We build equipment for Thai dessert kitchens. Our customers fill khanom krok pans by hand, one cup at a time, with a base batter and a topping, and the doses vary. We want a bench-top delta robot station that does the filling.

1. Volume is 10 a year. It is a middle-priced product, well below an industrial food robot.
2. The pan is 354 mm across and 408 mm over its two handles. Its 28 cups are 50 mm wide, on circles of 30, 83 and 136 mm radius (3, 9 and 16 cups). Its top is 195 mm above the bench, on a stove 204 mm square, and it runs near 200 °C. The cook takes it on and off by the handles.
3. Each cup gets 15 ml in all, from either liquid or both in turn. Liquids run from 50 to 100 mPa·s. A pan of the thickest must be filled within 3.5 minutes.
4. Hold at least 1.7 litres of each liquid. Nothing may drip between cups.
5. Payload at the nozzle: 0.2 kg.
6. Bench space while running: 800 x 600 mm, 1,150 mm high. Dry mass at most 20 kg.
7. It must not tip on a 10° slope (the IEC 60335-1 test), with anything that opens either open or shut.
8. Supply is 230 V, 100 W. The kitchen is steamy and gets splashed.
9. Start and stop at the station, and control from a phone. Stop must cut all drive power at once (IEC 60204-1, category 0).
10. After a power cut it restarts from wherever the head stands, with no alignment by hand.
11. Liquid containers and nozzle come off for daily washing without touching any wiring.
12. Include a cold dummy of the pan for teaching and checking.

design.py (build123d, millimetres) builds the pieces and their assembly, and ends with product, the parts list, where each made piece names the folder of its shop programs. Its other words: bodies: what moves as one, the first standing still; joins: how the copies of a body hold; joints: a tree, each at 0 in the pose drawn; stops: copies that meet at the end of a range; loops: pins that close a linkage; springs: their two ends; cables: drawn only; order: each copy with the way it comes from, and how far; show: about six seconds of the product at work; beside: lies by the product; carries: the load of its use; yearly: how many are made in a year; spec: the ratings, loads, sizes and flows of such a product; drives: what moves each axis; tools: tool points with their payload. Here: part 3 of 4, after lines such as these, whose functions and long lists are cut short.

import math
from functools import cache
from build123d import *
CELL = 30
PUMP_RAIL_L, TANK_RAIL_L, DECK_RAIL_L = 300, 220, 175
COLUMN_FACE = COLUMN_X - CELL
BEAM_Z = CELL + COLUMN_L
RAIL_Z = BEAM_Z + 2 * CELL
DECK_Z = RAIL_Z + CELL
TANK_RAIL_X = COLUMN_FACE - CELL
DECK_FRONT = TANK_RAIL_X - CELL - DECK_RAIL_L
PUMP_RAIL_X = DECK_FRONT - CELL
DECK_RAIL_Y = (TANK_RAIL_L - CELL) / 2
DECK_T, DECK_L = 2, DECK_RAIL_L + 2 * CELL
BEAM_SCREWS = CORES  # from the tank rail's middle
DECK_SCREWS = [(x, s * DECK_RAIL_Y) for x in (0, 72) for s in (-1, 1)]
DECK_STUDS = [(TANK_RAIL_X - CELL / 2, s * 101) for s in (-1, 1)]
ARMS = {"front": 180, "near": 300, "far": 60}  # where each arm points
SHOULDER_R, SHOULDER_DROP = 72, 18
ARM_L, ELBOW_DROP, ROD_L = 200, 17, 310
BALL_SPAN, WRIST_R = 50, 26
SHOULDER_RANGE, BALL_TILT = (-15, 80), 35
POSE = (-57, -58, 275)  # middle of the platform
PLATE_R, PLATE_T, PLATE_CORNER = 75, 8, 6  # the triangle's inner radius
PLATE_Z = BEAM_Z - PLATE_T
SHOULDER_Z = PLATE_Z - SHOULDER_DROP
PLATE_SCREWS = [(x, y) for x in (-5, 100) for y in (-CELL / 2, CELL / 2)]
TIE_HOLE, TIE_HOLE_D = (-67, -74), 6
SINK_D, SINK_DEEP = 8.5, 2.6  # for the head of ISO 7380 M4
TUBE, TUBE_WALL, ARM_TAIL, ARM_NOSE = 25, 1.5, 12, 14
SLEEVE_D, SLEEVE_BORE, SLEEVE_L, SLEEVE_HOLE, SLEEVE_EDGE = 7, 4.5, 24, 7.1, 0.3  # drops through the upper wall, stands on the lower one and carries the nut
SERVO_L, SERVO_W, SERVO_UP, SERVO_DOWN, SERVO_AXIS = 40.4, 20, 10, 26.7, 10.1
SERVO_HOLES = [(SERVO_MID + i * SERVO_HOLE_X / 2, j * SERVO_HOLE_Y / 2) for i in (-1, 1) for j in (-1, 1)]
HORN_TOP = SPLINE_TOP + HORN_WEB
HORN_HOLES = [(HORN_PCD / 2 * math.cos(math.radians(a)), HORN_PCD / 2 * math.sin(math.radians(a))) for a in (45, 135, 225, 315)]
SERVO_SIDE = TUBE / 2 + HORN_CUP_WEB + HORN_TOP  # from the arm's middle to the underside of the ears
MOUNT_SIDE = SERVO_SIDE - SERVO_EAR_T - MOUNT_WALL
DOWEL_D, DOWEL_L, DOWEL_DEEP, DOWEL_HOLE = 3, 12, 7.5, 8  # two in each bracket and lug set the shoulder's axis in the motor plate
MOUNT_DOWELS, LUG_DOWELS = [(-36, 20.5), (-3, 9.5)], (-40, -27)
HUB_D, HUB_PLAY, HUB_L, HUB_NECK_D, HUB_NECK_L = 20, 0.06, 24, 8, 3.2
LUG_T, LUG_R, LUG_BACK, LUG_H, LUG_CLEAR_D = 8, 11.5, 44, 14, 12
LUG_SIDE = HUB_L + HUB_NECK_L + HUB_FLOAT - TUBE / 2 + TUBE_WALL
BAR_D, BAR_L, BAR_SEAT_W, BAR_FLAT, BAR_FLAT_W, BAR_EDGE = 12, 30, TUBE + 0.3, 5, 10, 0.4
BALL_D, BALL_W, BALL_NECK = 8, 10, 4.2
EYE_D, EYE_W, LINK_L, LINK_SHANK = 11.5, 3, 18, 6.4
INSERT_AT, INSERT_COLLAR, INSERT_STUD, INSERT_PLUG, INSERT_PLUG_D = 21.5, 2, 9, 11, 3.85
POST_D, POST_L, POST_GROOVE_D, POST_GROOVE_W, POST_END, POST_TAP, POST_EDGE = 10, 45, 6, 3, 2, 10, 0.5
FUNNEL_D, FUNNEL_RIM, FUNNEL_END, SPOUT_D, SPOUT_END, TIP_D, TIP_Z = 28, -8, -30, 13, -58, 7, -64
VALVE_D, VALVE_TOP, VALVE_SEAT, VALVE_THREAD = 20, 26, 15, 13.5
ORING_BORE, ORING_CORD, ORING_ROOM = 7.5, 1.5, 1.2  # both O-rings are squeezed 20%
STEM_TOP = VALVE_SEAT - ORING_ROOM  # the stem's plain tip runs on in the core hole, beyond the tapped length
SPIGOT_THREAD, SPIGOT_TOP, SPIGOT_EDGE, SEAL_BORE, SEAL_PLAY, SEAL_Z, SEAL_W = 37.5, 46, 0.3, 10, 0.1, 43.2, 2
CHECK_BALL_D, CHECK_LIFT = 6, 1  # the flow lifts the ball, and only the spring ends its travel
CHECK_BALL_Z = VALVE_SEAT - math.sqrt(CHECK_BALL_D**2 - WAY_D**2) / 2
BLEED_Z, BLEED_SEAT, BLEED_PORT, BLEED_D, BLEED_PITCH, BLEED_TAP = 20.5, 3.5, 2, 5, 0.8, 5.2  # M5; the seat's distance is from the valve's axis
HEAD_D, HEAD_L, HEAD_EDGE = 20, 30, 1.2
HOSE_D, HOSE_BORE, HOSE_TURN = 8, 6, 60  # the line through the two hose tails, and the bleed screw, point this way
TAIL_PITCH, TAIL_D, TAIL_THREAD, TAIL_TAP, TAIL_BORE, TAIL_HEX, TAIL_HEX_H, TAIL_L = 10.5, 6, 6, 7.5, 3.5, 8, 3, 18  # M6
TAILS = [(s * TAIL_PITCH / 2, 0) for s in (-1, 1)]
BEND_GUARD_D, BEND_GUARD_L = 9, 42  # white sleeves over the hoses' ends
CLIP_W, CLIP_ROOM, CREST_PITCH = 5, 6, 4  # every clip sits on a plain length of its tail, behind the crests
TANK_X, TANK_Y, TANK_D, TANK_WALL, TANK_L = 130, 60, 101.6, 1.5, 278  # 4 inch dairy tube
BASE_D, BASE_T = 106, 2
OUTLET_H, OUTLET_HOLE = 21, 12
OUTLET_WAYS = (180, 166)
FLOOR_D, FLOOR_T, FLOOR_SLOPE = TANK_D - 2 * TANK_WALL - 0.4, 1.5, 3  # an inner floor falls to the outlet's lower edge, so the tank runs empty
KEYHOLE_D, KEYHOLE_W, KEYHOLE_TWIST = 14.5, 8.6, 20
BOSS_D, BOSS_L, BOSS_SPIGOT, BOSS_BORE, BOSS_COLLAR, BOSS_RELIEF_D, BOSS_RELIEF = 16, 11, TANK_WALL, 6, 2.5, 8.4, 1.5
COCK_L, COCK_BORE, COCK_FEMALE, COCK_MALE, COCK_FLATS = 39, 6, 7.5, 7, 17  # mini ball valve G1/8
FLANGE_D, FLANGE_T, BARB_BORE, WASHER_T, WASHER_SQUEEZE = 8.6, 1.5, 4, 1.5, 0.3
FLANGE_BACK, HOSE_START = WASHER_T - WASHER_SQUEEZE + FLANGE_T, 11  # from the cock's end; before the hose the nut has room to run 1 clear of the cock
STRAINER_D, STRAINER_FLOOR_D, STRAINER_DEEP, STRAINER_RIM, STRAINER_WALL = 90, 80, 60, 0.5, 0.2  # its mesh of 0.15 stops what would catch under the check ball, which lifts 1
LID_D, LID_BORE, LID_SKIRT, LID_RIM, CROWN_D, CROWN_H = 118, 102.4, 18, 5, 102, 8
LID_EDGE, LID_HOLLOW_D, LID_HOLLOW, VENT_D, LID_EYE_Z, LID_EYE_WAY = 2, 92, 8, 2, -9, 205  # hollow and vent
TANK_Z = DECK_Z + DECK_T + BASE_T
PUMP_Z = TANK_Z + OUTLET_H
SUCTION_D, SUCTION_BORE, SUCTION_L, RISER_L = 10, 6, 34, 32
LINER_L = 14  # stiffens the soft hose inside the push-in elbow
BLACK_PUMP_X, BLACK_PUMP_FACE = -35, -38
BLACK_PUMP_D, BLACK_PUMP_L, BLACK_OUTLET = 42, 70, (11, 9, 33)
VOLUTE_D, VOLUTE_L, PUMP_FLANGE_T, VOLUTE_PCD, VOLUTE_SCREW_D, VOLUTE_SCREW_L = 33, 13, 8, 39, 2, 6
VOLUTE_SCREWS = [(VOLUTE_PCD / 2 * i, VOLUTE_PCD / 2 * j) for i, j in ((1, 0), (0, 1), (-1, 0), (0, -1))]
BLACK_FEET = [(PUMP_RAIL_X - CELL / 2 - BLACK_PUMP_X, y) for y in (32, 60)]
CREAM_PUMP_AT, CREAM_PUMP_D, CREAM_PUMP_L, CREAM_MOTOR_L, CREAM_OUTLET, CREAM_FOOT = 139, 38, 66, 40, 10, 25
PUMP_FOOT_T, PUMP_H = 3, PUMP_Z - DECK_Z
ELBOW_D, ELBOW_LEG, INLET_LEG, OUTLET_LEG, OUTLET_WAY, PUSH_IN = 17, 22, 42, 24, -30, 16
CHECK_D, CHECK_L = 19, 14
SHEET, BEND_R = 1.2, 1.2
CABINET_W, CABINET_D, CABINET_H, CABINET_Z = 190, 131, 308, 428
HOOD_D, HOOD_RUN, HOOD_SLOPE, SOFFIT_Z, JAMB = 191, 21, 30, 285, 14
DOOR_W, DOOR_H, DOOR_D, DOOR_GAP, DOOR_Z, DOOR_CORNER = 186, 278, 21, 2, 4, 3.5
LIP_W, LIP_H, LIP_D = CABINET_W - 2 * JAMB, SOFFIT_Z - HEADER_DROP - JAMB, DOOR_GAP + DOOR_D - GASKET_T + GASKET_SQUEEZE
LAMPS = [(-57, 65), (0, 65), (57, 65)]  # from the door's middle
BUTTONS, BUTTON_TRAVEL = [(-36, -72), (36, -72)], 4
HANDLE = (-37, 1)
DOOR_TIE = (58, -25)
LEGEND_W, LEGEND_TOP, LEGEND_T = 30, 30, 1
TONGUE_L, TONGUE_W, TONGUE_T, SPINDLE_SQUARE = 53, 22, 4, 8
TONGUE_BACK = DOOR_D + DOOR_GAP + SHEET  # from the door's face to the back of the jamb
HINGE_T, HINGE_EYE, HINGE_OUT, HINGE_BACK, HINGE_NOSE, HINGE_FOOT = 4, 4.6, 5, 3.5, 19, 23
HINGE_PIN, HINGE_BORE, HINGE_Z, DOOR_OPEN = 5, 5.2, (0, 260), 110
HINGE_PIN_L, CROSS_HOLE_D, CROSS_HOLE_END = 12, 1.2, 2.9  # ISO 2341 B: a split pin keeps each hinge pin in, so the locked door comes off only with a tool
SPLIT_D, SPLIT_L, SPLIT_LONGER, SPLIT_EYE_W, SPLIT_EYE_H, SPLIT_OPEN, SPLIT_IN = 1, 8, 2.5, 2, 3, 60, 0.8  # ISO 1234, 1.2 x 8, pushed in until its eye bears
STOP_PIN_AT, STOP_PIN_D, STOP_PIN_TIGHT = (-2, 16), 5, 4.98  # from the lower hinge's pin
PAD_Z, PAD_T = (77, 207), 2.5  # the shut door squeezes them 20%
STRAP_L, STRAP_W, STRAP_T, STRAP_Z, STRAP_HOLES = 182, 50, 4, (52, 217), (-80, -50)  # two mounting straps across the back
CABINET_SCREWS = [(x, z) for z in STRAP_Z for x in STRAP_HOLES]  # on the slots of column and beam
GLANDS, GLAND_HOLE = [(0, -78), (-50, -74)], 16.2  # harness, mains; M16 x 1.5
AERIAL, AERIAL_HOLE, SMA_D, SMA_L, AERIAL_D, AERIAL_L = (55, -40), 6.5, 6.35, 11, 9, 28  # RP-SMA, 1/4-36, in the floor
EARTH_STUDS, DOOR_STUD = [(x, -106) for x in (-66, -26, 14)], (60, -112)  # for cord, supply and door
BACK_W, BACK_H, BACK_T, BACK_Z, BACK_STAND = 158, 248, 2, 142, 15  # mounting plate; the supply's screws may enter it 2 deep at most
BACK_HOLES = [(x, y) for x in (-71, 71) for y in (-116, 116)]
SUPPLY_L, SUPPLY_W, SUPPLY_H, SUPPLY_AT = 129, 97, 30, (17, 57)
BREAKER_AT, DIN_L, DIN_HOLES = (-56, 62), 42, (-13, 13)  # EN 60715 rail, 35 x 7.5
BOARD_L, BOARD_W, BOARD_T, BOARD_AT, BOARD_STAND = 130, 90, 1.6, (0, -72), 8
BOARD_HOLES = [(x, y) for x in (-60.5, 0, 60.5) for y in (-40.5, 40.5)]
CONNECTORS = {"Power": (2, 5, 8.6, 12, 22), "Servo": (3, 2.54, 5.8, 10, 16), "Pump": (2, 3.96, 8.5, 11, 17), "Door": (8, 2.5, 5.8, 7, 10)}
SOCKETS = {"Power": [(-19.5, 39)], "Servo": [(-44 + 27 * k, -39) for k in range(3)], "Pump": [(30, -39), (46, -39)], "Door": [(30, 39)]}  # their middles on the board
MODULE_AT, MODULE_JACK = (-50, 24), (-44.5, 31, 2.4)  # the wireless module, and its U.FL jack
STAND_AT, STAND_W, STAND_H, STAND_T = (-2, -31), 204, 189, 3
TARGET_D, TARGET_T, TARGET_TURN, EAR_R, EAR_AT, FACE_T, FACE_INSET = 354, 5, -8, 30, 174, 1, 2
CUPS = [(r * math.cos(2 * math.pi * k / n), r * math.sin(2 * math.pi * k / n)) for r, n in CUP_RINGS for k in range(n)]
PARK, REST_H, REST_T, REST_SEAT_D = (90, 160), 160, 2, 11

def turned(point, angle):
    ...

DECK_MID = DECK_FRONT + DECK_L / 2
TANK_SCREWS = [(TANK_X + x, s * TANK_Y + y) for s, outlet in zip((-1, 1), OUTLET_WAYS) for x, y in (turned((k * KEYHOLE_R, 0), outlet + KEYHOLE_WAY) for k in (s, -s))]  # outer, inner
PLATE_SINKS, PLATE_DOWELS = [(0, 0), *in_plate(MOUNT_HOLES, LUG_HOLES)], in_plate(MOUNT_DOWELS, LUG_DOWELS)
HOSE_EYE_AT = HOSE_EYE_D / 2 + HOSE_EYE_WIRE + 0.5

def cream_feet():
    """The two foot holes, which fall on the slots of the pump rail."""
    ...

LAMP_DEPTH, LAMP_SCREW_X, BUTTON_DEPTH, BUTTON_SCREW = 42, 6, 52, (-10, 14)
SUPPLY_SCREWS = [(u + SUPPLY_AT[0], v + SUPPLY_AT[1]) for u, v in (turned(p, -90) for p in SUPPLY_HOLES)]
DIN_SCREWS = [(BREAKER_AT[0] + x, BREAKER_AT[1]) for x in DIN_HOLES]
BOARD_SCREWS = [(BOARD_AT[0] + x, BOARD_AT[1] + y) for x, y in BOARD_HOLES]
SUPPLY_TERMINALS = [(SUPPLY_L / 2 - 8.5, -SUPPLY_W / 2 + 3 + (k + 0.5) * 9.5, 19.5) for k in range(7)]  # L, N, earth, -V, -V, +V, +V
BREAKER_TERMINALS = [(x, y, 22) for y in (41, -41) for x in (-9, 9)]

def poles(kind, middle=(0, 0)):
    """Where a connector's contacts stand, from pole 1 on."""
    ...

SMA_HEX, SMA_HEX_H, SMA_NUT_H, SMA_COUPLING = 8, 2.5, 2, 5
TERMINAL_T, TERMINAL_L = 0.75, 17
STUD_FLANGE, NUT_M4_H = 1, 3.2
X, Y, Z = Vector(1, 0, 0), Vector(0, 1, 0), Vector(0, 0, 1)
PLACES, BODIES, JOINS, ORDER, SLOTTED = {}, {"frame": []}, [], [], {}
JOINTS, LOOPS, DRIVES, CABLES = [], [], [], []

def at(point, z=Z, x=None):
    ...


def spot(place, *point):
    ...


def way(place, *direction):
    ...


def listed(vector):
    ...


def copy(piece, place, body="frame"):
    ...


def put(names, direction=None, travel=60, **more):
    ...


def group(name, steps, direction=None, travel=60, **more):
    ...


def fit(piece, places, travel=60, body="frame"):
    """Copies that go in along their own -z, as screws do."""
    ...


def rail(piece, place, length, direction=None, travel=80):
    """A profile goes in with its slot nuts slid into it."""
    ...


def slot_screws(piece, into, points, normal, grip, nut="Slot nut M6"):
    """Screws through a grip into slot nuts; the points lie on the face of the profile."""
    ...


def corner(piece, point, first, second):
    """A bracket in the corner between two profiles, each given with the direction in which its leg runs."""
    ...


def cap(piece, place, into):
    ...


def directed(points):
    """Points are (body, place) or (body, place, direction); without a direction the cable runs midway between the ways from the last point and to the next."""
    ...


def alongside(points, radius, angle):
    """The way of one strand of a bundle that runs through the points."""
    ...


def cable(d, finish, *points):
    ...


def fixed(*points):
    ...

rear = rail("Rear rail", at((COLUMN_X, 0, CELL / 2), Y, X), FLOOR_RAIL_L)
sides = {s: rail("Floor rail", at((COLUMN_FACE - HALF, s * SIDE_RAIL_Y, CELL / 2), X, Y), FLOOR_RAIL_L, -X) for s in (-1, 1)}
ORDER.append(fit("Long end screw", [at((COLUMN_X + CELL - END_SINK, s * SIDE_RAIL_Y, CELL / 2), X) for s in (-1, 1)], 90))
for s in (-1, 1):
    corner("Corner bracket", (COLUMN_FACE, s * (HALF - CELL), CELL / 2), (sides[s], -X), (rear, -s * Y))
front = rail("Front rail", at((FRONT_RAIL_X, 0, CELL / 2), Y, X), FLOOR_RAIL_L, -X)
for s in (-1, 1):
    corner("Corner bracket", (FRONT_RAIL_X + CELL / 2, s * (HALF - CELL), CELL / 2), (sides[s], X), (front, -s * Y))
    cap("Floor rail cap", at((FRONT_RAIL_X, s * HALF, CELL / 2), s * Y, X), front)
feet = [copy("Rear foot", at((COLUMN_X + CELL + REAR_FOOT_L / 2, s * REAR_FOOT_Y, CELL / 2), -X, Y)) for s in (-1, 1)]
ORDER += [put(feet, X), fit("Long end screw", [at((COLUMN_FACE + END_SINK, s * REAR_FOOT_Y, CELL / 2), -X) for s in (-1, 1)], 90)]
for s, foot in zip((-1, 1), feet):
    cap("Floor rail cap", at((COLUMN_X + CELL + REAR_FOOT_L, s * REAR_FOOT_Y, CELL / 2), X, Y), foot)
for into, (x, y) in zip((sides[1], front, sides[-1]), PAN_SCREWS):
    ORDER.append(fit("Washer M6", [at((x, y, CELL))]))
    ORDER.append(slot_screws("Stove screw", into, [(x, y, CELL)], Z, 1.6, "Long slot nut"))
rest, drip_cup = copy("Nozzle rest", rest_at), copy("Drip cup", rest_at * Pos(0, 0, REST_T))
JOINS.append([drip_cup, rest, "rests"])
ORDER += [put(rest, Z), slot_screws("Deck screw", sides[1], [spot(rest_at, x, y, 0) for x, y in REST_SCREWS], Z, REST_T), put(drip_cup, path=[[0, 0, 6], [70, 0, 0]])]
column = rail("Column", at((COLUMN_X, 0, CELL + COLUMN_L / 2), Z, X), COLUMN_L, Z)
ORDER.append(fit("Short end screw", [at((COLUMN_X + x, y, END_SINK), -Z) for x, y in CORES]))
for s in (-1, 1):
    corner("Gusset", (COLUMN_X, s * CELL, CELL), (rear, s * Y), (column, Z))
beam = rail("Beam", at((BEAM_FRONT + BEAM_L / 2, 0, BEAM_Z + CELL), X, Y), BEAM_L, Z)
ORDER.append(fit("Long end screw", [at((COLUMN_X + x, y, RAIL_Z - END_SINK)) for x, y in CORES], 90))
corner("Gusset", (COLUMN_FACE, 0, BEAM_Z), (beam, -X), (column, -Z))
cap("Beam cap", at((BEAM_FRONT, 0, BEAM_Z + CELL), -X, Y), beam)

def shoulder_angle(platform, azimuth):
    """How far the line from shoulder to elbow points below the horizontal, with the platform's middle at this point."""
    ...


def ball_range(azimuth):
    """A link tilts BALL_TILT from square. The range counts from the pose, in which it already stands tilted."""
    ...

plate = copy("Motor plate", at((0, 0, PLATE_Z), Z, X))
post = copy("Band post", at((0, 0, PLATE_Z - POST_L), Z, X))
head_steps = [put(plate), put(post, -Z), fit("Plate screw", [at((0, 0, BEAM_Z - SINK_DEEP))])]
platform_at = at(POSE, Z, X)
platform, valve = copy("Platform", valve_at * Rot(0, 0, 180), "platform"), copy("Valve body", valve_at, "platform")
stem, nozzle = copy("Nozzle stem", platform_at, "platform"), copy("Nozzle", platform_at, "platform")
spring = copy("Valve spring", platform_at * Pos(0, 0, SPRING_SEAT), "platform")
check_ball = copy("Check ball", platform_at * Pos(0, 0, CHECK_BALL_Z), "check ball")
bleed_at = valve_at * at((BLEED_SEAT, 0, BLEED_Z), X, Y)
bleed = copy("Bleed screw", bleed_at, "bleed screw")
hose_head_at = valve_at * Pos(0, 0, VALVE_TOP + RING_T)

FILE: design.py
tails_at = [hose_head_at * Pos(x, y, HEAD_L) * Rot(0, 0, 0 if x > 0 else 180) for x, y in TAILS]  # sealed with PTFE tape
stem_steps = [put(stem), put(spring, Z, 30), put(check_ball, Z, 20), put(copy("O-ring", platform_at * Pos(0, 0, STEM_TOP + ORING_ROOM / 2), "platform"), Z, 20)]
platform_steps = [put(platform), put(valve, Z, 30), *group("stem", stem_steps, -Z, 30), put(nozzle, -Z, 30), put(bleed, way(bleed_at, 0, 0, 1), 20),
                  put(copy("Lock ring", platform_at * Pos(0, 0, VALVE_TOP), "platform"), Z, 40), put(copy("O-ring", platform_at * Pos(0, 0, SEAL_Z), "platform"), Z, 20),
                  put(copy("Hose head", hose_head_at, "platform"), Z, 40), fit("Hose tail", tails_at, 20, "platform"),
                  fit("Tail clip", [p * Pos(0, 0, TAIL_HEX_H + CLIP_ROOM / 2) for p in tails_at], 20, "platform")]
linkage_steps, SERVO_LEADS = [], []
for arm_name, azimuth in ARMS.items():
    out, across = Vector(*turned((1, 0), azimuth)), Vector(*turned((0, 1), azimuth))
    shoulder, body, angle = out * SHOULDER_R + Z * SHOULDER_Z, f"{arm_name} arm", shoulder_angle(POSE, azimuth)
    arm_at = at(shoulder, Z, out) * Rot(0, angle - math.degrees(math.atan2(ELBOW_DROP, ARM_L)), 0)
    along, above = way(arm_at, 1, 0, 0), way(arm_at, 0, 0, 1)
    servo_at, horn_at = at(shoulder + across * SERVO_SIDE, -across, out), at(shoulder + across * SERVO_SIDE, -across, along)
    hub_at = at(shoulder + across * (TUBE / 2 - TUBE_WALL), -across, along)
    lug_at = at(shoulder - across * LUG_SIDE, -across, out)
    bar_at = at(spot(arm_at, ARM_L, 0, -ELBOW_DROP), across, above)
    case, output = copy("Servo case", servo_at), copy("Servo output", horn_at, body)
    arm, plug = copy("Upper arm", arm_at, body), copy("Arm plug", at(spot(arm_at, ARM_L + ARM_NOSE, 0, 0), along, across), body)
    hub, lug = copy("Arm hub", hub_at, body), copy("Bearing lug", lug_at)
    inner, outer = copy("Bearing inner ring", lug_at, body), copy("Bearing outer ring", lug_at)
    bracket_at = at(shoulder + across * MOUNT_SIDE, -across, out)
    bracket = copy("Servo bracket", bracket_at)
    bracket_dowels = [copy("Dowel", at(spot(bracket_at, u, SHOULDER_DROP - DOWEL_DEEP, -t))) for u, t in MOUNT_DOWELS]
    lug_dowels = [copy("Dowel", at(spot(lug_at, u, SHOULDER_DROP - DOWEL_DEEP, LUG_T / 2))) for u in LUG_DOWELS]
    JOINS += [[plug, arm, "press"], [outer, lug, "press"], [inner, hub, "glue"], *[[dowel, bracket, "press"] for dowel in bracket_dowels], *[[dowel, lug, "press"] for dowel in lug_dowels]]
    # The servo screws are tightened last, when the dowelled lug has centred the servo through journal, cup and horn; the journal's compound sets after that.
    head_steps += group(f"{arm_name} drive", [
        put(bracket), put(bracket_dowels, Z, 20),
        put([case, output], across),
        fit("Servo screw", [servo_at * Pos(x, y, 0) * Rot(180, 0, 0) for x, y in SERVO_HOLES]),
        put(copy("Servo horn", horn_at, body), -across),
        fit("Horn screw", [horn_at * Pos(0, 0, HORN_TOP)], body=body),
        fit("Horn cup", [horn_at * Pos(0, 0, HORN_TOP)], 20, body),
        *group(body, [
            put(arm), put(plug, along, 30), fit("Elbow sleeve", [arm_at * Pos(ARM_L, 0, TUBE_WALL - TUBE / 2)], 30, body),
            put(copy("Elbow bar", bar_at, body), -above),
            fit("Elbow screw", [at(spot(bar_at, -BAR_FLAT, 0, 0), -above)], body=body),
            fit("Lock nut M4", [arm_at * Pos(ARM_L, 0, TUBE_WALL - TUBE / 2 + SLEEVE_L)], body=body)], -across),
        put(hub, -across),
        fit("Hub screw", [hub_at * Pos(x, y, HUB_L) for x, y in HORN_HOLES], body=body),
        *group(f"{arm_name} lug", [put(lug), put(lug_dowels, Z, 20), put([inner, outer], across, 20)], -across, 30)], -Z)
    first = 1 + 4 * list(ARMS).index(arm_name)
    head_steps.append(fit("Plate screw", [at((x, y, BEAM_Z - SINK_DEEP)) for x, y in PLATE_SINKS[first:first + 4]]))
    JOINTS.append({"name": f"{arm_name} shoulder", "type": "hinge", "on": "frame", "moves": body, "at": listed(shoulder), "axis": listed(across), "range": [round(end - angle, 1) for end in SHOULDER_RANGE]})
    # 3.2 N m at 7.4 V is 2.85 N m at 6.6 V, and a third of that in steady use. The full payload asks 0.8 at the farthest cup, and 1.2 at 3.6 m/s2.
    DRIVES.append({"joint": f"{arm_name} shoulder", "by": [case, output], "rated": 0.95, "peak": 2.85, "speed": 410, "brake": False})
    SERVO_LEADS.append((spot(servo_at, SERVO_AXIS - 1.5, 0, 4 - SERVO_DOWN), out, across))
    cable(1.5, "#f0a0a0 rubber", ("frame", Z * (PLATE_Z - POST_L + POST_END + POST_GROOVE_W / 2) + out * POST_GROOVE_D / 2), (body, spot(bar_at, -BAR_FLAT - 2, 0, 0) - along * 3.5))
    for s, hand in ((1, "a"), (-1, "b")):
        rod_body, pin = f"{arm_name} rod {hand}", across * s
        top, low = at(bar_at.position + pin * BALL_SPAN / 2, pin), at(Vector(POSE) + out * WRIST_R + pin * BALL_SPAN / 2, pin)
        down = (low.position - top.position).normalized()
        flat = (pin - down * pin.dot(down)).normalized()
        rod = copy("Forearm rod", at(top.position + down * (INSERT_AT + INSERT_COLLAR), down), rod_body)
        steps = [put(rod)]
        for ball_at, inward, carrier in ((top, down, body), (low, -down, "platform")):
            insert = copy("Rod insert", at(ball_at.position + inward * INSERT_AT, inward), rod_body)
            JOINS.append([insert, rod, "glue"])  # epoxy, cured in a length jig
            steps += [put(insert, -inward, 30), put(copy("Nut M3", at(ball_at.position + inward * LINK_L, inward, flat), rod_body), -inward, 20),
                      put([copy("Link eye", at(ball_at.position, flat, inward), rod_body), copy("Link ball", ball_at, carrier)], -inward, 30)]
        dosing_head = [] if linkage_steps else group("dosing head", platform_steps, -pin, 20)
        linkage_steps += [*group(rod_body, steps, pin, 10), fit("Ball screw", [top * Pos(0, 0, BALL_W / 2)], 25, body),
                          *dosing_head, fit("Ball screw", [low * Pos(0, 0, BALL_W / 2)], 25, "platform")]
        JOINTS.append({"name": f"{arm_name} elbow {hand}", "type": "ball", "on": body, "moves": rod_body, "at": listed(top.position), "axis": listed(across), "range": ball_range(azimuth)})
        if (arm_name, hand) == ("front", "a"):
            JOINTS.append({"name": "wrist", "type": "ball", "on": rod_body, "moves": "platform", "at": listed(low.position), "axis": listed(across), "range": ball_range(azimuth)})
        else:
            LOOPS.append({"between": [rod_body, "platform"], "type": "ball", "at": listed(low.position), "axis": listed(across)})
ORDER += group("head", head_steps, -Z, 60)
ORDER.append(fit("Washer M6", [at((x, y, PLATE_Z), -Z) for x, y in PLATE_SCREWS]))
ORDER.append(slot_screws("Head screw", beam, [(x, y, BEAM_Z) for x, y in PLATE_SCREWS], -Z, PLATE_T + 1.6))

# Stand and target
stand_at = Pos(*STAND_AT, 0)
walls = [copy("Stand wall", stand_at * Rot(0, 0, a) * at((STAND_T / 2, STAND_T - STAND_W / 2, STAND_H / 2), -Y, X)) for a in (0, 90, 180, 270)]
target_at = stand_at * Pos(0, 0, STAND_H) * Rot(0, 0, TARGET_TURN)
target, target_face = copy("Target board", target_at), copy("Target face", target_at * Pos(0, 0, TARGET_T))
JOINS += [*[[a, b, "glue"] for a, b in zip(walls, walls[1:] + walls[:1])], *[[target, w, "glue"] for w in walls], [target_face, target, "glue"]]
ORDER += group("stand", [put(walls[0]), *[put(w, Z, 200) for w in walls[1:]], put(target, Z), put(target_face, Z)], path=[[0, 0, CELL + 15], [0, -450, 0]])

# Forearms and platform, with the nozzle and its check valve
ORDER += linkage_steps
JOINTS.append({"name": "check valve", "type": "slide", "on": "platform", "moves": "check ball", "at": listed(spot(platform_at, 0, 0, CHECK_BALL_Z)), "axis": [0, 0, -1], "range": [0, CHECK_LIFT], "holds_by": "load"})
JOINTS.append({"name": "bleed screw", "type": "screw", "on": "platform", "moves": "bleed screw", "at": listed(bleed_at.position), "axis": listed(way(bleed_at, 0, 0, 1)), "pitch": BLEED_PITCH,
               "range": [0, 360 * math.ceil(BLEED_TAP / BLEED_PITCH)], "comes_out": True, "holds_by": [bleed, valve]})

# Deck
RAIL_MID = RAIL_Z + CELL / 2
tank_rail = rail("Tank rail", at((TANK_RAIL_X, 0, RAIL_MID), Y, X), TANK_RAIL_L, Z)
deck_rails = {}
for s in (-1, 1):
    deck_rails[s] = rail("Deck rail", at((DECK_FRONT + DECK_RAIL_L / 2, s * DECK_RAIL_Y, RAIL_MID), X, Y), DECK_RAIL_L, Z)
    corner("Corner bracket", (TANK_RAIL_X - CELL, s * (DECK_RAIL_Y - CELL / 2), RAIL_MID), (deck_rails[s], -X), (tank_rail, -s * Y))
pump_rail = rail("Pump rail", at((PUMP_RAIL_X, 0, RAIL_MID), Y, X), PUMP_RAIL_L, Z)
for s in (-1, 1):
    corner("Corner bracket", (DECK_FRONT, s * (DECK_RAIL_Y + CELL / 2), RAIL_MID), (deck_rails[s], X), (pump_rail, s * Y))
    cap("Pump rail cap", at((PUMP_RAIL_X, s * PUMP_RAIL_L / 2, RAIL_MID), s * Y, X), pump_rail)
ORDER += group("deck", [put(copy("Deck", at((DECK_MID, 0, DECK_Z), Z, X))), fit("Tank screw", [at((x, y, DECK_Z + DECK_T)) for x, y in TANK_SCREWS[1::2]], 20),
                        fit("Nut M6", [at((x, y, DECK_Z), -Z) for x, y in TANK_SCREWS[1::2]], 20)], Z)
ORDER.append(slot_screws("Rail screw", beam, [(TANK_RAIL_X + x, y, RAIL_Z) for x, y in BEAM_SCREWS], Z, CELL + DECK_T))

for s, outer in zip((-1, 1), TANK_SCREWS[::2]):
    ORDER.append(slot_screws("Deck screw", deck_rails[s], [(x, y, DECK_Z) for x, y in DECK_SCREWS if y * s > 0], Z, DECK_T))
    ORDER.append(slot_screws("Tank screw", deck_rails[s], [(*outer, DECK_Z)], Z, DECK_T))
ORDER.append(slot_screws("Deck stud", tank_rail, [(x, y, DECK_Z) for x, y in DECK_STUDS], Z, 22))
ORDER.append(fit("Nut M6", [at((x, y, DECK_Z + DECK_T)) for x, y in DECK_STUDS]))

# Tanks; all G1/8 threads but the unions' are sealed with PTFE tape
outlets, lids, hose_eyes, cocks = [], [], [], []
FLOOR_Z = OUTLET_H - BOSS_BORE / 2 + FLOOR_D / 2 * math.sin(math.radians(FLOOR_SLOPE))
for n, (s, outlet_way) in enumerate(zip((-1, 1), OUTLET_WAYS), 1):
    tank_at = Pos(TANK_X, s * TANK_Y, TANK_Z) * Rot(0, 0, outlet_way)
    outward = way(tank_at, 1, 0, 0)
    boss_at = at(spot(tank_at, TANK_D / 2, 0, OUTLET_H), outward, Z)
    union_at = boss_at * Pos(0, 0, BOSS_COLLAR + BOSS_RELIEF + COCK_L)
    cock_at = at(spot(union_at, 0, 0, -COCK_L / 2), way(tank_at, 0, -1, 0), -outward)
    base, wall, boss = copy("Tank base", tank_at * Pos(0, 0, -BASE_T)), copy("Tank tube", tank_at), copy("Tank boss", boss_at)
    floor = copy("Tank floor", tank_at * Pos(0, 0, FLOOR_Z) * Rot(0, FLOOR_SLOPE, 0) * Pos(0, 0, -FLOOR_T))
    cock, cock_handle = copy("Cock body", cock_at), copy("Cock handle", cock_at, f"cock {n}")
    JOINS += [[floor, wall, "weld"], [wall, base, "weld"], [boss, wall, "weld"], [base, "Deck-1", "rests"]]  # TIG
    JOINTS.append({"name": f"cock {n}", "type": "hinge", "on": "frame", "moves": f"cock {n}", "at": listed(cock_at.position), "axis": listed(way(cock_at, 0, 0, -1)), "range": [0, 90], "holds_by": [cock_handle, cock]})
    cocks.append({"of": "batter", "bar": 0.03, "in": listed(boss_at.position), "out": listed(spot(union_at, 0, 0, HOSE_START)), "open": {f"cock {n}": 0}, "shut": {f"cock {n}": 90}})
    hose_at = union_at * Pos(0, 0, HOSE_START)
    washer, barb, nut = copy("Sealing washer", union_at * Pos(0, 0, -WASHER_SQUEEZE / 2)), copy("Hose barb", union_at), copy("Union nut", union_at)
    hose, clip = copy("Suction hose", hose_at), copy("Hose clip", hose_at * Pos(0, 0, CLIP_ROOM / 2))
    JOINS += [[hose, barb, "press"], [clip, hose, "clamp"]]
    ORDER += group(f"tank {n}", [put(wall), put(boss, outward), put(floor, -Z), put(base, -Z), put([cock, cock_handle], outward, 20)], Z,
                   turn={"at": listed(tank_at.position), "axis": [0, 0, -1], "angle": KEYHOLE_TWIST})
    ORDER += group(f"union {n}", [put(barb), put(nut, outward, 40), put(washer, -outward, 20), put(hose, outward, 30), put(clip, outward, 40)], outward, 20)
    outlets.append((hose, hose_at))
    lid_at = Pos(TANK_X, s * TANK_Y, TANK_Z + TANK_L + STRAINER_RIM) * Rot(0, 0, LID_EYE_WAY)
    eye_at = at(spot(lid_at, LID_D / 2, 0, LID_EYE_Z), way(lid_at, 1, 0, 0), Z)
    strainer, lid = copy("Strainer", tank_at * Pos(0, 0, TANK_L)), copy("Lid", lid_at)
    JOINS += [[strainer, wall, "rests"], [lid, strainer, "rests"]]
    lids += [put(strainer, Z, 80), *group(f"lid {n}", [put(lid), fit("Hose eye", [eye_at], 20)], Z)]
    hose_eyes.append((spot(eye_at, 0, 0, HOSE_EYE_AT), way(lid_at, 0, 1, 0)))

# Pumps; each is lined up with its union once, and then stays on the rail
(black_hose, black_hose_at), (cream_hose, _) = outlets
black_at = at((BLACK_PUMP_X, BLACK_PUMP_FACE, PUMP_Z), Z, X)
inlet_at = at(spot(black_at, 0, -ELBOW_LEG, 0), -Y, X)
check_at = black_at * Pos(*BLACK_OUTLET)
outlet_at = check_at * Pos(0, 0, CHECK_L + ELBOW_LEG - 3) * Rot(0, 0, OUTLET_WAY)
black = [copy("Black pump", black_at), *[copy("Volute screw", at(spot(black_at, x, VOLUTE_L, z), -Y, X)) for x, z in VOLUTE_SCREWS]]
inlet = copy("Inlet elbow", inlet_at)
liner = copy("Hose liner", black_hose_at * Pos(0, 0, SUCTION_L - LINER_L))
JOINS += [[liner, black_hose, "press"], [black_hose, inlet, "press"]]  # the elbow's collet grips the hose
ORDER.append(put(liner, -X, 20))
ORDER += group("black pump", [put(black), put(inlet, -Y, 20), put(copy("Black check valve", check_at), Z, 20), put(copy("Outlet elbow", outlet_at), Z, 20)], -X)
ORDER.append(slot_screws("Pump screw", pump_rail, [spot(black_at, x, y, -PUMP_H) for x, y in BLACK_FEET], Z, PUMP_FOOT_T, "Slot nut M4"))
cream_at = Pos(TANK_X, TANK_Y, PUMP_Z) * Rot(0, 0, OUTLET_WAYS[1]) * Pos(CREAM_PUMP_AT, 0, 0)
riser_at = cream_at * Pos(CREAM_OUTLET, 0, CREAM_PUMP_D / 2 + 4)
brass_at = riser_at * Pos(0, 0, RISER_L)
cream, riser, brass = copy("Cream pump", cream_at), copy("Riser hose", riser_at), copy("Brass check valve", brass_at)
clips = [copy("Hose clip", p) for p in (cream_at * at((-CLIP_ROOM / 2, 0, 0), X, Z), riser_at * Pos(0, 0, CLIP_ROOM / 2), brass_at * Pos(0, 0, -CLIP_ROOM / 2))]
JOINS += [[cream_hose, cream, "press"], [riser, cream, "press"], [brass, riser, "press"], [clips[0], cream_hose, "clamp"], [clips[1], riser, "clamp"], [clips[2], riser, "clamp"]]
ORDER += [put(clips[0], way(cream_at, 1, 0, 0), 20), *group("cream pump", [put(cream), put(riser, Z, 30), put(clips[1:], Z, 40), put(brass, Z, 30)], way(cream_at, 1, 0, 0))]
ORDER.append(slot_screws("Pump screw", pump_rail, [spot(cream_at, x, y, -PUMP_H) for x, y in cream_feet()], Z, PUMP_FOOT_T, "Slot nut M4"))
ORDER += lids

# Cabinet
cabinet_at = at((COLUMN_FACE + CABINET_W / 2, -CELL - STRAP_T, CABINET_Z), Z, X)
back_at = at(spot(cabinet_at, 0, -SHEET - STUD_FLANGE - BACK_STAND, BACK_Z), -Y, X)
door_at = at(spot(cabinet_at, (CABINET_W - DOOR_W) / 2, -CABINET_D - DOOR_GAP - DOOR_D, DOOR_Z + DOOR_H / 2), -Y, X)
hinges = [cabinet_at * Pos(CABINET_W / 2 + HINGE_OUT, HINGE_BACK - CABINET_D, z) for z in HINGE_Z]
wrap, header = copy("Cabinet wrap", cabinet_at), copy("Cabinet header", cabinet_at)
left, right = copy("Left side", cabinet_at * Pos(-CABINET_W / 2, 0, 0)), copy("Right side", cabinet_at * Pos(CABINET_W / 2, 0, 0))
back_studs = [copy("Plate stud", back_at * Pos(x, y, -BACK_STAND - STUD_FLANGE)) for x, y in BACK_HOLES]
earths_at = [cabinet_at * Pos(x, y, SHEET) for x, y in EARTH_STUDS]
earth_studs = [copy("Earth stud", p) for p in earths_at]
floor_pivot, side_lug = copy("Floor pivot", hinges[0] * Pos(0, 0, -HINGE_T)), copy("Hinge lug", hinges[1] * Pos(0, 0, -HINGE_T))
stop_pin = copy("Stop pin", hinges[0] * Pos(*STOP_PIN_AT, -HINGE_T))
JOINS.append([stop_pin, floor_pivot, "press"])
straps = [copy("Mounting strap", at(spot(cabinet_at, 0, STRAP_T, z), -Y, X)) for z in STRAP_Z]
lips_at = cabinet_at * Pos(0, SHEET - CABINET_D, JAMB + LIP_H / 2)
lips = [copy("Gutter lip", lips_at * Rot(90, 0, turn) * Pos(0, -LIP_H / 2)) for turn in (0, 180)]
JOINS += [[a, b, "weld"] for a, b in [(lips[0], wrap), (lips[1], header), *[(lip, side) for lip in lips for side in (left, right)], (left, wrap), (right, wrap), (header, wrap), (header, left), (header, right),
                                      *[(name, wrap) for name in straps + earth_studs + back_studs], (floor_pivot, wrap), (floor_pivot, right), (side_lug, right)]]
# TIG, with all seams and the bend reliefs welded tight; studs by capacitor discharge. The hinge leaves are tacked on one rod through all four eyes.
ORDER += group("cabinet", [put(wrap), put(straps, Y, 30), put(back_studs, -Y, 30), put(earth_studs, Z, 30), put(header, -Z, 40), put(left, -X), put(right, X),
                           put(lips[0], -Y), put(lips[1], -Y), put(floor_pivot, -Z, 20), put(side_lug, X), put(stop_pin, -Z, 20)], -Y)
for into, screws in ((column, CABINET_SCREWS[:2]), (beam, CABINET_SCREWS[2:])):
    step = slot_screws("Frame screw", into, [spot(cabinet_at, x, STRAP_T, z) for x, z in screws], -Y, SHEET + STRAP_T)
    ORDER.append(put(step["put"], path=[[0, -30, 0], [10, 0, 0], [0, -190, 0]]))  # the heads go round the jamb; the key passes it
ORDER.append(fit("Plate standoff", [back_at * Pos(x, y, -BACK_STAND) for x, y in BACK_HOLES], 220))
face_at = back_at * Pos(0, 0, BACK_T)
supply_at, breaker_at = face_at * Pos(*SUPPLY_AT) * Rot(0, 0, -90), face_at * Pos(*BREAKER_AT)
board_at = face_at * Pos(*BOARD_AT, BOARD_STAND)
din, breaker = copy("DIN rail", breaker_at), copy("Breaker", breaker_at)
board = copy("Controller board", board_at)
sockets = [copy(f"{kind} socket", board_at * Pos(x, y, BOARD_T)) for kind, places in SOCKETS.items() for x, y in places]
plugs = [copy(f"{kind} plug", board_at * Pos(x, y, BOARD_T)) for kind, places in SOCKETS.items() for x, y in places]
JOINS += [[breaker, din, "snap"], *[[socket, board, "solder"] for socket in sockets], *[[plug, socket, "press"] for plug, socket in zip(plugs, sockets)]]
ORDER += group("mounting plate", [
    put(copy("Mounting plate", back_at)),
    put([copy("Power supply", supply_at), copy("Terminal cover", supply_at)], -Y), fit("Supply screw", [back_at * Pos(x, y) * Rot(180, 0, 0) for x, y in SUPPLY_SCREWS]),
    fit("Board standoff", [face_at * Pos(x, y) for x, y in BOARD_SCREWS]), fit("Board screw", [back_at * Pos(x, y) * Rot(180, 0, 0) for x, y in BOARD_SCREWS]),
    *group("board", [put(board), put(sockets, -Y, 20)], -Y), fit("Board screw", [board_at * Pos(x, y, BOARD_T) for x, y in BOARD_HOLES]),
    put(din, -Y), fit("Panel screw", [face_at * Pos(x, y, 1) for x, y in DIN_SCREWS]), fit("Nut M4", [back_at * Pos(x, y) * Rot(180, 0, 0) for x, y in DIN_SCREWS]),
    put(breaker, -Y)], -Y, 220)
ORDER.append(fit("Panel screw", [face_at * Pos(x, y) for x, y in BACK_HOLES], 220))
ORDER.append(fit("Gland", [at(spot(cabinet_at, x, y, 0), -Z, X) for x, y in GLANDS], 30))
ORDER.append(fit("Gland nut", [cabinet_at * Pos(x, y, SHEET) for x, y in GLANDS], 20))
aerial_at = cabinet_at * Pos(*AERIAL, SHEET)
ORDER += [fit("Aerial jack", [aerial_at], 14), fit("Aerial nut", [at(spot(aerial_at, 0, 0, -SHEET), -Z)], 20), put(copy("Aerial", aerial_at * Pos(0, 0, -SMA_L)), -Z, 20), put(plugs, -Y, 30)]
earth_lugs = [p * Pos(0, 0, STUD_FLANGE + NUT_M4_H) for p in earths_at]
ORDER += [fit("Nut M4", [p * Pos(0, 0, STUD_FLANGE) for p in earths_at], 20), fit("Ring terminal", earth_lugs, 20), fit("Lock nut M4", [p * Pos(0, 0, TERMINAL_T) for p in earth_lugs], 20)]
pads = [copy("Door pad", at(spot(cabinet_at, 7 - CABINET_W / 2, -CABINET_D, z), -Y, X)) for z in PAD_Z]
tie_mount_at = at(spot(cabinet_at, -CABINET_W / 2, -24, 188), -X, Y)
tie_mount = copy("Tie mount", tie_mount_at)
JOINS += [[name, left, "glue"] for name in (*pads, tie_mount)]
ORDER += [put(pads, -Y), put(tie_mount, -X, 30)]

# Door
door = copy("Door", door_at, "door")
door_earth_at = door_at * Pos(*DOOR_STUD, -SHEET) * Rot(180, 0, 0)
door_stud = copy("Earth stud", door_earth_at, "door")
hinge_lugs = [copy("Door pivot", hinges[0], "door"), copy("Hinge lug", hinges[1] * Pos(0, 0, HINGE_T) * Rot(180, 0, 0), "door")]
JOINS += [[name, door, "weld"] for name in (door_stud, *hinge_lugs)]
door_lug = door_earth_at * Pos(0, 0, STUD_FLANGE + NUT_M4_H) * Rot(0, 0, -90)
door_steps = [*group("door leaf", [put(door), put(door_stud, Y), put(hinge_lugs[0], -Z, 20), put(hinge_lugs[1], X)]),
              fit("Nut M4", [door_earth_at * Pos(0, 0, STUD_FLANGE)], 30, "door"), fit("Ring terminal", [door_lug], 30, "door"), fit("Lock nut M4", [door_lug * Pos(0, 0, TERMINAL_T)], 30, "door")]
door_tie_at = door_at * Pos(*DOOR_TIE, -SHEET) * Rot(180, 0, 0)
door_tie = copy("Tie mount", door_tie_at, "door")
gasket = copy("Door gasket", lips_at * Pos(0, -DOOR_GAP - DOOR_D) * Rot(-90, 0, 0), "door")
JOINS += [[door_tie, door, "glue"], [gasket, door, "glue"]]
door_steps += [put(door_tie, Y, 30), put(gasket, Y, 30)]
lamps_at, buttons_at, button_joints = [], [], []
for (x, y), colour in zip(LAMPS + BUTTONS, ("Green lens", "Amber lens", "Red lens", "Start cap", "Stop cap")):
    hole_at, legend = door_at * Pos(x, y), colour in ("Red lens", "Start cap")
    if legend:
        door_steps.append(fit("Legend plate", [hole_at], 30, "door"))
    place = hole_at * Pos(0, 0, LEGEND_T * legend)
    if colour.endswith("lens"):
        lamp, lens = copy("Lamp body", place, "door"), copy(colour, place, "door")
        door_steps += [put([lamp, lens], -Y), fit("Bezel nut", [hole_at * Pos(0, 0, -SHEET) * Rot(180, 0, 0)], 60, "door")]
        lamps_at.append(place)
    else:
        place *= Rot(0, 0, 90)
        body = colour.lower().replace("cap", "button")
        barrel, block, button = copy("Button barrel", place, "door"), copy("Contact block", place, "door"), copy(colour, place, body)
        button_joints.append({"name": body, "type": "slide", "on": "door", "moves": body, "at": listed(place.position), "axis": [0, 1, 0], "range": [0, BUTTON_TRAVEL], "holds_by": "hand"})  # its own spring returns it
        JOINS.append([block, barrel, "press"])  # it latches on with a bayonet
        door_steps += [put([barrel, button], -Y), fit("Bezel nut", [hole_at * Pos(0, 0, -SHEET) * Rot(180, 0, 0)], 60, "door"), put(block, Y)]
        buttons_at.append(place)
handle_at = door_at * Pos(*HANDLE)
rose, lever = copy("Handle rose", handle_at, "door"), copy("Handle lever", handle_at, "handle")
tongue = copy("Latch tongue", handle_at * Pos(-(TONGUE_L - TONGUE_W / 2) / 2, 0, -TONGUE_BACK - TONGUE_T), "handle")
door_steps += [put([rose, lever], -Y), fit("Handle nut", [handle_at * Pos(0, 0, -SHEET) * Rot(180, 0, 0)], 60, "door"), put(tongue, Y),
               fit("Tongue washer", [handle_at * Pos(0, 0, -TONGUE_BACK - TONGUE_T) * Rot(180, 0, 0)], 30, "handle"),
               fit("Panel screw", [handle_at * Pos(0, 0, -TONGUE_BACK - TONGUE_T - 1) * Rot(180, 0, 0)], 30, "handle")]
ORDER += group("door", door_steps, path=[[8.5, 0, 0], [0, -120, 0]])
ORDER.append(fit("Hinge pin", [h * Pos(0, 0, HINGE_T) for h in hinges], 50))
ORDER.append(fit("Split pin", [h * at((0, SPLIT_IN - HINGE_PIN / 2, HINGE_T - HINGE_PIN_L + CROSS_HOLE_END), -Y, X) for h in hinges], 20))
JOINTS += [{"name": "door", "type": "hinge", "on": "frame", "moves": "door", "at": listed(hinges[0].position), "axis": [0, 0, 1], "range": [0, DOOR_OPEN], "after": {"handle": 90}, "holds_by": [tongue, left]},
           {"name": "handle", "type": "hinge", "on": "door", "moves": "handle", "at": listed(handle_at.position), "axis": [0, -1, 0], "range": [0, 90], "holds_by": [lever, rose]},
           *button_joints]

# Mains plug
plug_at = at((235, 300, 12), Z, Y)
mains_plug = copy("Mains plug", plug_at)
ORDER.append(put(mains_plug, Z))

# ---------------------------------------------------------------- hoses and wiring
# Supply rails
#   230 V, 0.6 A: plug, cord, two-pole breaker with earth-leakage trip, supply. Cord, supply and door each have a welded earth stud.
#   12 V, 8.5 A: supply to the board, J1. Every branch has its own fuse, small enough for the supply to blow.
#   12 V, 1 A fuse: lamps, buttons, relay coils, and 3.3 V for the wireless controller, whose aerial stands outside the steel cabinet.
#   12 V for the pumps, two 1.5 A fuses: through relay K1, which the start button pulls in and the stop button drops.
#   12 V for the servos, 2 A at work and 7 A with all stalled, three 3 A fuses: through the 16 A relay K2, which pulls in and drops with K1.
#   6.6 V, 5 A, three times: a step-down converter for each servo, and behind it a resettable fuse that holds 1.5 A and trips at 3.
# Loads and inputs
#   Front, near and far servo (1.2 A at the rated torque, 3.6 A at stall): J2, J3, J4, three-wire leads. Each reports its angle and load on its data wire.
#   Black and cream pump (0.7 and 0.5 A): MOSFETs with flyback diodes on J5 and J6, twin leads.
#   Stop (NC) and start (NO) button, and the green, amber and red lamp: J7. There are no brakes and no fan.
# Stop (IEC 60204-1, category 0) shuts the converters down and drops both relays at once, whatever the controller does. Nothing is driven after it: the head
# sinks on its gears with about 4 N, and can be lifted by hand. Parking is a move of its own, after each pan or from the phone, and comes before switching off.
# A start reads the three angles and holds them, wherever the head is; it then lifts the tip straight up and purges it over the drip cup.
# A servo that lags its goal by 3 degrees halts all three.
# The two delivery hoses, 8 x 6 food-grade PVC, their bend guards and the elastic bands stand among the cables
delivery = [
    [("frame", spot(outlet_at, OUTLET_LEG - PUSH_IN, 0, 0), way(outlet_at, 1, 0, 0)), ("frame", spot(outlet_at, OUTLET_LEG + 2, 0, 0), way(outlet_at, 1, 0, 0)),
     *fixed((26, -50, 823), (47, -56, 876), (52, -56, 950)), ("frame", *hose_eyes[0]), *fixed((88, -124, 957), (100, -135, 871), (72, -150, 800), (21, -161, 736), (-34, -160, 683), (-73, -131, 649))],
    [("frame", spot(brass_at, 0, 0, 10), Z), ("frame", spot(brass_at, 0, 0, 26), Z), *fixed((-6, 88, 900), (30, 72, 966)), ("frame", *hose_eyes[1]),
     *fixed((72, -25, 955), (62, -100, 856), (36, -146, 770), (-4, -164, 720), (-44, -165, 685), (-80, -136, 651))]]
# From the tie to the bend guards both hang in one loop of about 480; the way to the rest takes 400 of it.
HOSE_LOOP = [("frame", (-87, -77, 611), (-2, 3, -3)), *fixed((-115, -54, 574), (-143, -80, 549), (-150, -144, 544), (-107, -165, 532)),
             *[("platform", p) for p in ((-60, -108, 502), (-21, -66, 487), (-12, -55, 450), (-45, -57, 411))]]
for points, angle, tail_at in zip(delivery, (70, 250), tails_at):
    guard = [("platform", spot(tail_at, 0, 0, TAIL_HEX_H + z), -Z) for z in (BEND_GUARD_L, TAIL_L)]
    cable(HOSE_D, "clear", *points, *alongside(HOSE_LOOP, HOSE_D / 2 + 0.3, angle), *guard, ("platform", spot(tail_at, 0, 0, TAIL_HEX_H), -Z))
    cable(BEND_GUARD_D, "white plastic", *guard, ("platform", spot(tail_at, 0, 0, TAIL_HEX_H + CLIP_ROOM), -Z))


def on_plug(kind, k, pole, rise=12):
    """The last two points of a wire that ends in a plug on the board."""
    (x, y), top = poles(kind, SOCKETS[kind][k])[pole], BOARD_T + CONNECTORS[kind][-1]
    return [("frame", spot(board_at, x, y, top + rise), Y), ("frame", spot(board_at, x, y, top), Y)]


def on_supply(k):
    """The last two points of a wire that goes in under the supply's terminal cover."""
    x, y, z = SUPPLY_TERMINALS[k]
    return [("frame", spot(supply_at, x + 19, y, z + 10), (Y + Z * 0.3)), ("frame", spot(supply_at, x + 6, y, z - 1), Z)]


def backward(points):
    return [(body, point, -direction) for body, point, direction in reversed(points)]


# The harness runs along the beam, down the cabinet's side and up through its floor; a wrap of tape, which the gland grips, is left out
gland = spot(cabinet_at, *GLANDS[0], 0)
TRUNK = fixed((130, -38, 648), (170, -38, 652), (198, -46, 642), (209, -57, 616), (210, -46, 570), (211, -36, 520), (211, -36, 425), (226, -54, 378), (268, -84, 378))
TRUNK += [("frame", gland + Vector(-14, -1, -47)), ("frame", gland - Z * 26, Z), ("frame", gland + Z * 10, Z)]
STRANDS = [alongside(TRUNK, 2.8, 72 * k) for k in range(5)]
servo_ways = [[(-92, -64, 598), (-62, -76, 600), (-20, -82, 606), (18, -100, 612), (30, -95, 636), (52, -52, 646)],
              [(98, -58, 606), (108, -48, 630)],
              [(4, 106, 628), (25, 70, 640), (-12, 42, 640), (-32, 8, 638), (-26, -32, 638), (20, -40, 641)]]
for n, ((start, out, across), points, strand) in enumerate(zip(SERVO_LEADS, servo_ways, STRANDS)):
    lead = [("frame", start + out * 12, out), *fixed(*points), *strand]
    for k, colour in enumerate(("brown plastic", "#c02818 plastic", "#e07020 plastic")):  # ground, 6.6 V, data
        cable(1.2, colour, ("frame", start + across * 1.3 * (k - 1), out), *alongside(lead, 0.75, 120 * k), *on_plug("Servo", n, k))
pump_ways = [[("frame", spot(black_at, -6, BLACK_PUMP_L, -8), Y), *fixed((-52, 50, 735), (-84, 62, 722), (-92, 66, 684), (-70, 36, 646), (-38, -14, 644), (-14, -37, 645))],
             [("frame", spot(cream_at, CREAM_PUMP_L, 0, 2), way(cream_at, 1, 0, 0)), *fixed((-84, 120, 738), (-80, 132, RAIL_MID), (-92, 82, 674), (-72, 38, 642), (-41, -16, 648), (-14, -40, 649))]]
for n, (points, strand) in enumerate(zip(pump_ways, STRANDS[3:])):
    for k in range(2):
        cable(1.5, "black rubber", *alongside([*points, *strand], 0.78, 180 * k), *on_plug("Pump", n, k))


def tie_round(point, ahead, radius):
    ring = Plane(Vector(point), z_dir=ahead)
    cable(1.2, "black plastic", *[("frame", ring.from_local_coords(turned((radius, 0), a)), ring.from_local_coords(turned((0, 1), a)) - ring.origin) for a in range(0, 360, 85)])


# Cable ties: along the harness, the cream pump's lead to the pump rail, the hoses to the motor plate, the harness to its mount
for _, point, ahead in [directed(TRUNK)[k] for k in (0, 1, 2, 4, 5, 6, 7, 8)]:
    tie_round(point, ahead, 4.8)
tie_round((-79, 132, RAIL_MID), Z, 4)
tie_hole, tie_slot = Vector(*TIE_HOLE, BEAM_Z), spot(tie_mount_at, 0, 0, 3.2)
cable(1.5, "black plastic", ("frame", tie_hole + Z * 3, -Z), ("frame", tie_hole - Z * 12, -Z), *fixed((-77, -76, 600), (-91, -78, 601), (-98, -79, 614), (-89, -78, 628)), ("frame", tie_hole + Z * 3, X))
cable(1.5, "white plastic", ("frame", tie_slot - Y * 7, Y), ("frame", tie_slot + Y * 7, Y), *fixed((208, -50.5, 616), (203, -57, 616), (208, -63.5, 616)), ("frame", tie_slot - Y * 8, X))

# Mains
gland = spot(cabinet_at, *GLANDS[1], 0)
split = gland + Z * 22
cable(7, "grey rubber", ("frame", spot(plug_at, -40, 0, 0), -Y), *fixed((250, 232, 10), (298, 196, 24), (306, 120, 120), (304, 45, 285), (296, -32, 338), (272, -96, 366)), ("frame", gland - Z * 26, Z), ("frame", split, Z))
for k, colour in enumerate(("brown plastic", "blue plastic")):
    feed, load = spot(breaker_at, *BREAKER_TERMINALS[2 + k]), spot(breaker_at, *BREAKER_TERMINALS[k])
    cable(2.5, colour, ("frame", split + X * (3 * k - 1.5), Z), ("frame", feed + Vector(0, -22, -70)), ("frame", feed - Z * 10, Z), ("frame", feed, Z))
    cable(2.5, colour, ("frame", load, Z), ("frame", spot(face_at, -42, 119, 38 - 4 * k)), *[("frame", spot(face_at, -34.5, y, 42 - 4 * k), -Z) for y in (95, 10)], *on_supply(k))


def lug_end(lug, body="frame"):
    return [(body, spot(lug, TERMINAL_L, 0, 1.65), way(lug, 1, 0, 0)), (body, spot(lug, TERMINAL_L + 9, 0, 9), way(lug, 0.3, 0, 1))]


EARTH = "#7aa020 plastic"
cable(2.5, EARTH, *lug_end(earth_lugs[0]), ("frame", split + Vector(6, -16, 16)), ("frame", split + Y * 2, -Z))
cable(2.5, EARTH, *lug_end(earth_lugs[1]), ("frame", spot(face_at, -3, -60, 58)), *on_supply(2))
# The door's earth wire stands in a loop, and is still slack when the open door meets its stop pin.
cable(2.5, EARTH, *lug_end(earth_lugs[2]), *fixed((359, -128, 470), (361, -120, 510), (364, -138, 534)), ("door", (368, -162, 526)), ("door", spot(door_lug, TERMINAL_L + 28, 0, 12)),
      *backward(lug_end(door_lug, "door")))

# 12 V to the board
for k, colour, pole in ((5, "red plastic", 1), (3, "black plastic", 0)):
    x, y = poles("Power", *SOCKETS["Power"])[pole]
    cable(2.5, colour, *backward(on_supply(k)), ("frame", spot(board_at, x + 18, y - 2, 46 - 4 * pole)), *on_plug("Power", 0, pole, 6))

# The aerial's coaxial lead
cable(1.2, "grey plastic", ("frame", spot(aerial_at, 0, 0, SMA_HEX_H + 5), Z), *fixed(spot(board_at, 52, -22, 38), spot(board_at, 0, 4, 38), spot(board_at, -34, 26, 22)),
      ("frame", spot(board_at, *MODULE_JACK[:2], BOARD_T + MODULE_JACK[2]), Y))

# Door wires hang in a loop beside the hinges, and are tied to the door.
cable(1.5, "white plastic", ("door", spot(door_tie_at, -7, 0, 3.2), way(door_tie_at, 1, 0, 0)), *[("door", spot(door_tie_at, x, 0, z)) for x, z in ((7, 3.2), (6.5, 14), (-6.5, 14), (-8, 3.2))])


def door_wire(k, colour, *ends):
    shift = Vector(-2.2 * (k % 4), 2.2 * (k // 4), 0)
    cable(1.8, colour, *backward(on_plug("Door", 0, k)), ("frame", Vector(386, -112, 505) + shift), ("frame", Vector(383, -158, 470) + shift),
          ("door", Vector(380, -176, 505) + shift), ("door", spot(door_tie_at, 0, 0, 9) + X * 3.3 + shift, Z), *ends)


def screw_terminal(place, x, y, z):
    return [("door", spot(place, x, y, z - 9), -Y), ("door", spot(place, x, y, z), -Y)]


for k, (place, s) in enumerate((p, s) for p in reversed(buttons_at) for s in (-1, 1)):
    x, y = BUTTON_SCREW
    door_wire(k, "white plastic", ("door", spot(place, 34, s * y, -BUTTON_DEPTH - 6)), *screw_terminal(place, x, s * y, 2 - BUTTON_DEPTH))
door_wire(4, "red plastic", ("door", spot(lamps_at[2], 10, -28, -LAMP_DEPTH - 2)), *screw_terminal(lamps_at[2], LAMP_SCREW_X, 0, 5 - LAMP_DEPTH))
for k, place in enumerate(lamps_at):
    door_wire(k + 5, "blue plastic", ("door", spot(place, 8, -26, -LAMP_DEPTH - 2)), *screw_terminal(place, -LAMP_SCREW_X, 0, 5 - LAMP_DEPTH))
for a, b in zip(lamps_at, lamps_at[1:]):
    cable(1.8, "red plastic", *backward(screw_terminal(a, LAMP_SCREW_X, 0, 5 - LAMP_DEPTH)),
          ("door", spot(a, 34, 16, -LAMP_DEPTH - 8)), *screw_terminal(b, LAMP_SCREW_X, 0, 5 - LAMP_DEPTH))


# ---------------------------------------------------------------- the work
def move_to(x, y, z, seconds):
    return {"move": {f"{name} shoulder": round(shoulder_angle((x, y, z), a) - shoulder_angle(POSE, a), 2) for name, a in ARMS.items()}, "seconds": seconds}


TOUCH_Z = STAND_H + TARGET_T + FACE_T - TIP_Z
DOSE_Z, HOP_Z = TOUCH_Z + 10, TOUCH_Z + 30  # the tip hops from cup to cup
PARK_Z = CELL + REST_H - TIP_Z - (SPOUT_END - TIP_Z) * (REST_SEAT_D - TIP_D) / (SPOUT_D - TIP_D)
# The weaker pump's 43 kPa and 6 of fall, less 19 for the valves, drive 7 ml/s of a 50 mPa s batter through hose, fittings and nozzle (4.2 kPa for each ml/s).
SHOW = [{"move": {"start button": BUTTON_TRAVEL}, "seconds": 0.2}, {"light": True, "seconds": 0.1}, {"move": {"start button": 0}, "seconds": 0.1}, move_to(0, 0, 385, 0.7)]
centre = Vector()
for cup in (11, 23, 1, 6, 20):
    last, centre = centre, spot(target_at, *CUPS[cup])
    SHOW += [move_to((last.X + centre.X) / 2, (last.Y + centre.Y) / 2, HOP_Z, 0.25), move_to(centre.X, centre.Y, DOSE_Z, 0.25),
             {"move": {"check valve": CHECK_LIFT}, "seconds": 0.15}, {"move": {"check valve": 0}, "seconds": 0.15}]
SHOW += [move_to(centre.X, centre.Y, HOP_Z, 0.15), move_to((centre.X + PARK[0]) / 2, (centre.Y + PARK[1]) / 2, HOP_Z, 0.3), move_to(*PARK, HOP_Z, 0.3),
         move_to(*PARK, PARK_Z + 20, 0.25), move_to(*PARK, PARK_Z + 0.3, 0.2), {"move": {"stop button": BUTTON_TRAVEL}, "seconds": 0.1}, {"move": {"stop button": 0}, "seconds": 0.1}]

# ---------------------------------------------------------------- product
ALU, STEEL_PAINT = "aluminium", "#cfc6b4 paint"
# Screws of the drives and the linkage go in with threadlocker; the plate screws, which bear on acrylic, have a nylon patch instead.
SCREWS = {"Long end screw": ("cap", 8, 70), "Short end screw": ("cap", 8, 40),
          "Frame screw": ("button", 6, 12), "Stove screw": ("cap", 6, 10), "Head screw": ("button", 6, 16), "Rail screw": ("cap", 6, 40), "Deck screw": ("button", 6, 10),
          "Plate screw": ("button", 4, 12), "Servo screw": ("cap", 4, 8), "Elbow screw": ("cap", 4, 45), "Pump screw": ("cap", 4, 10), "Panel screw": ("button", 4, 8),
          "Horn screw": ("button", 3, 5), "Hub screw": ("cap", 3, 30), "Ball screw": ("cap", 3, 16), "Supply screw": ("button", 3, 4), "Board screw": ("button", 3, 5)}
NORMS = {"cap": "ISO4762", "button": "ISO7380"}


def made(name, material, finish, **more):
    return {name: {"folder": name.lower().replace(" ", "_"), "material": material, "finish": finish, **more}}


def bought(name, what, material, finish, grams, *threads, **more):
    return {name: {"bought": what, "material": material, "finish": finish, "grams": grams, **({"threads": list(threads)} if threads else {}), **more}}


def thread(male, d, pitch, start, end):
    """start and end: points, or heights on the z axis."""
    start, end = (list(p) if isinstance(p, tuple) else [0, 0, p] for p in (start, end))
    return {"male": male, "d": d, "pitch": pitch, "from": start, "to": end}


def copies(name, shape):
    return [place * shape for place in PLACES[name]]


SERVO = "hobby servo standard 65 g, serial bus, reports angle and load, 270 deg, 3.2 N m at 7.4 V"
PUMP = "brushless centrifugal pump 12 V 8 W, 5 m head, food grade, G1/8"
COCK = "mini ball valve G1/8, male to female, T handle, 15 bar, for drinking water"
LINK = "ball link rod end M3 female, bore 3, high angle 35 deg"
LAMP = "signal lamp 22 mm, LED, 12 V 20 mA, screw terminals"
BUTTON = "industrial push button 22 mm, momentary, flush, 1 NO (start) or 1 NC (stop), 10 A"
LATCH = "quarter-turn cabinet handle, chrome, with key lock and detent, square spindle 8"
GLAND = "nylon dome cable gland M16 x 1.5 with built-in seal, for 5 to 10 mm"
SUPPLY = "enclosed power supply 230 V to 12 V 100 W, 8.5 A, 129 x 97 x 30"
CONNECTOR_TYPES = {"Power": ("MSTB 2.5", "2 poles, 12 A", "green plastic", 1.2, 3.3), "Servo": ("KK 254", "3 poles, 4 A", "white plastic", 0.3, 0.5),
                   "Pump": ("JST VH", "2 poles, 10 A", "white plastic", 0.6, 0.9), "Door": ("JST XH", "8 poles, 3 A", "white plastic", 0.6, 0.8)}
PROFILE = "aluminium 6063-T6"
PIECES = {}
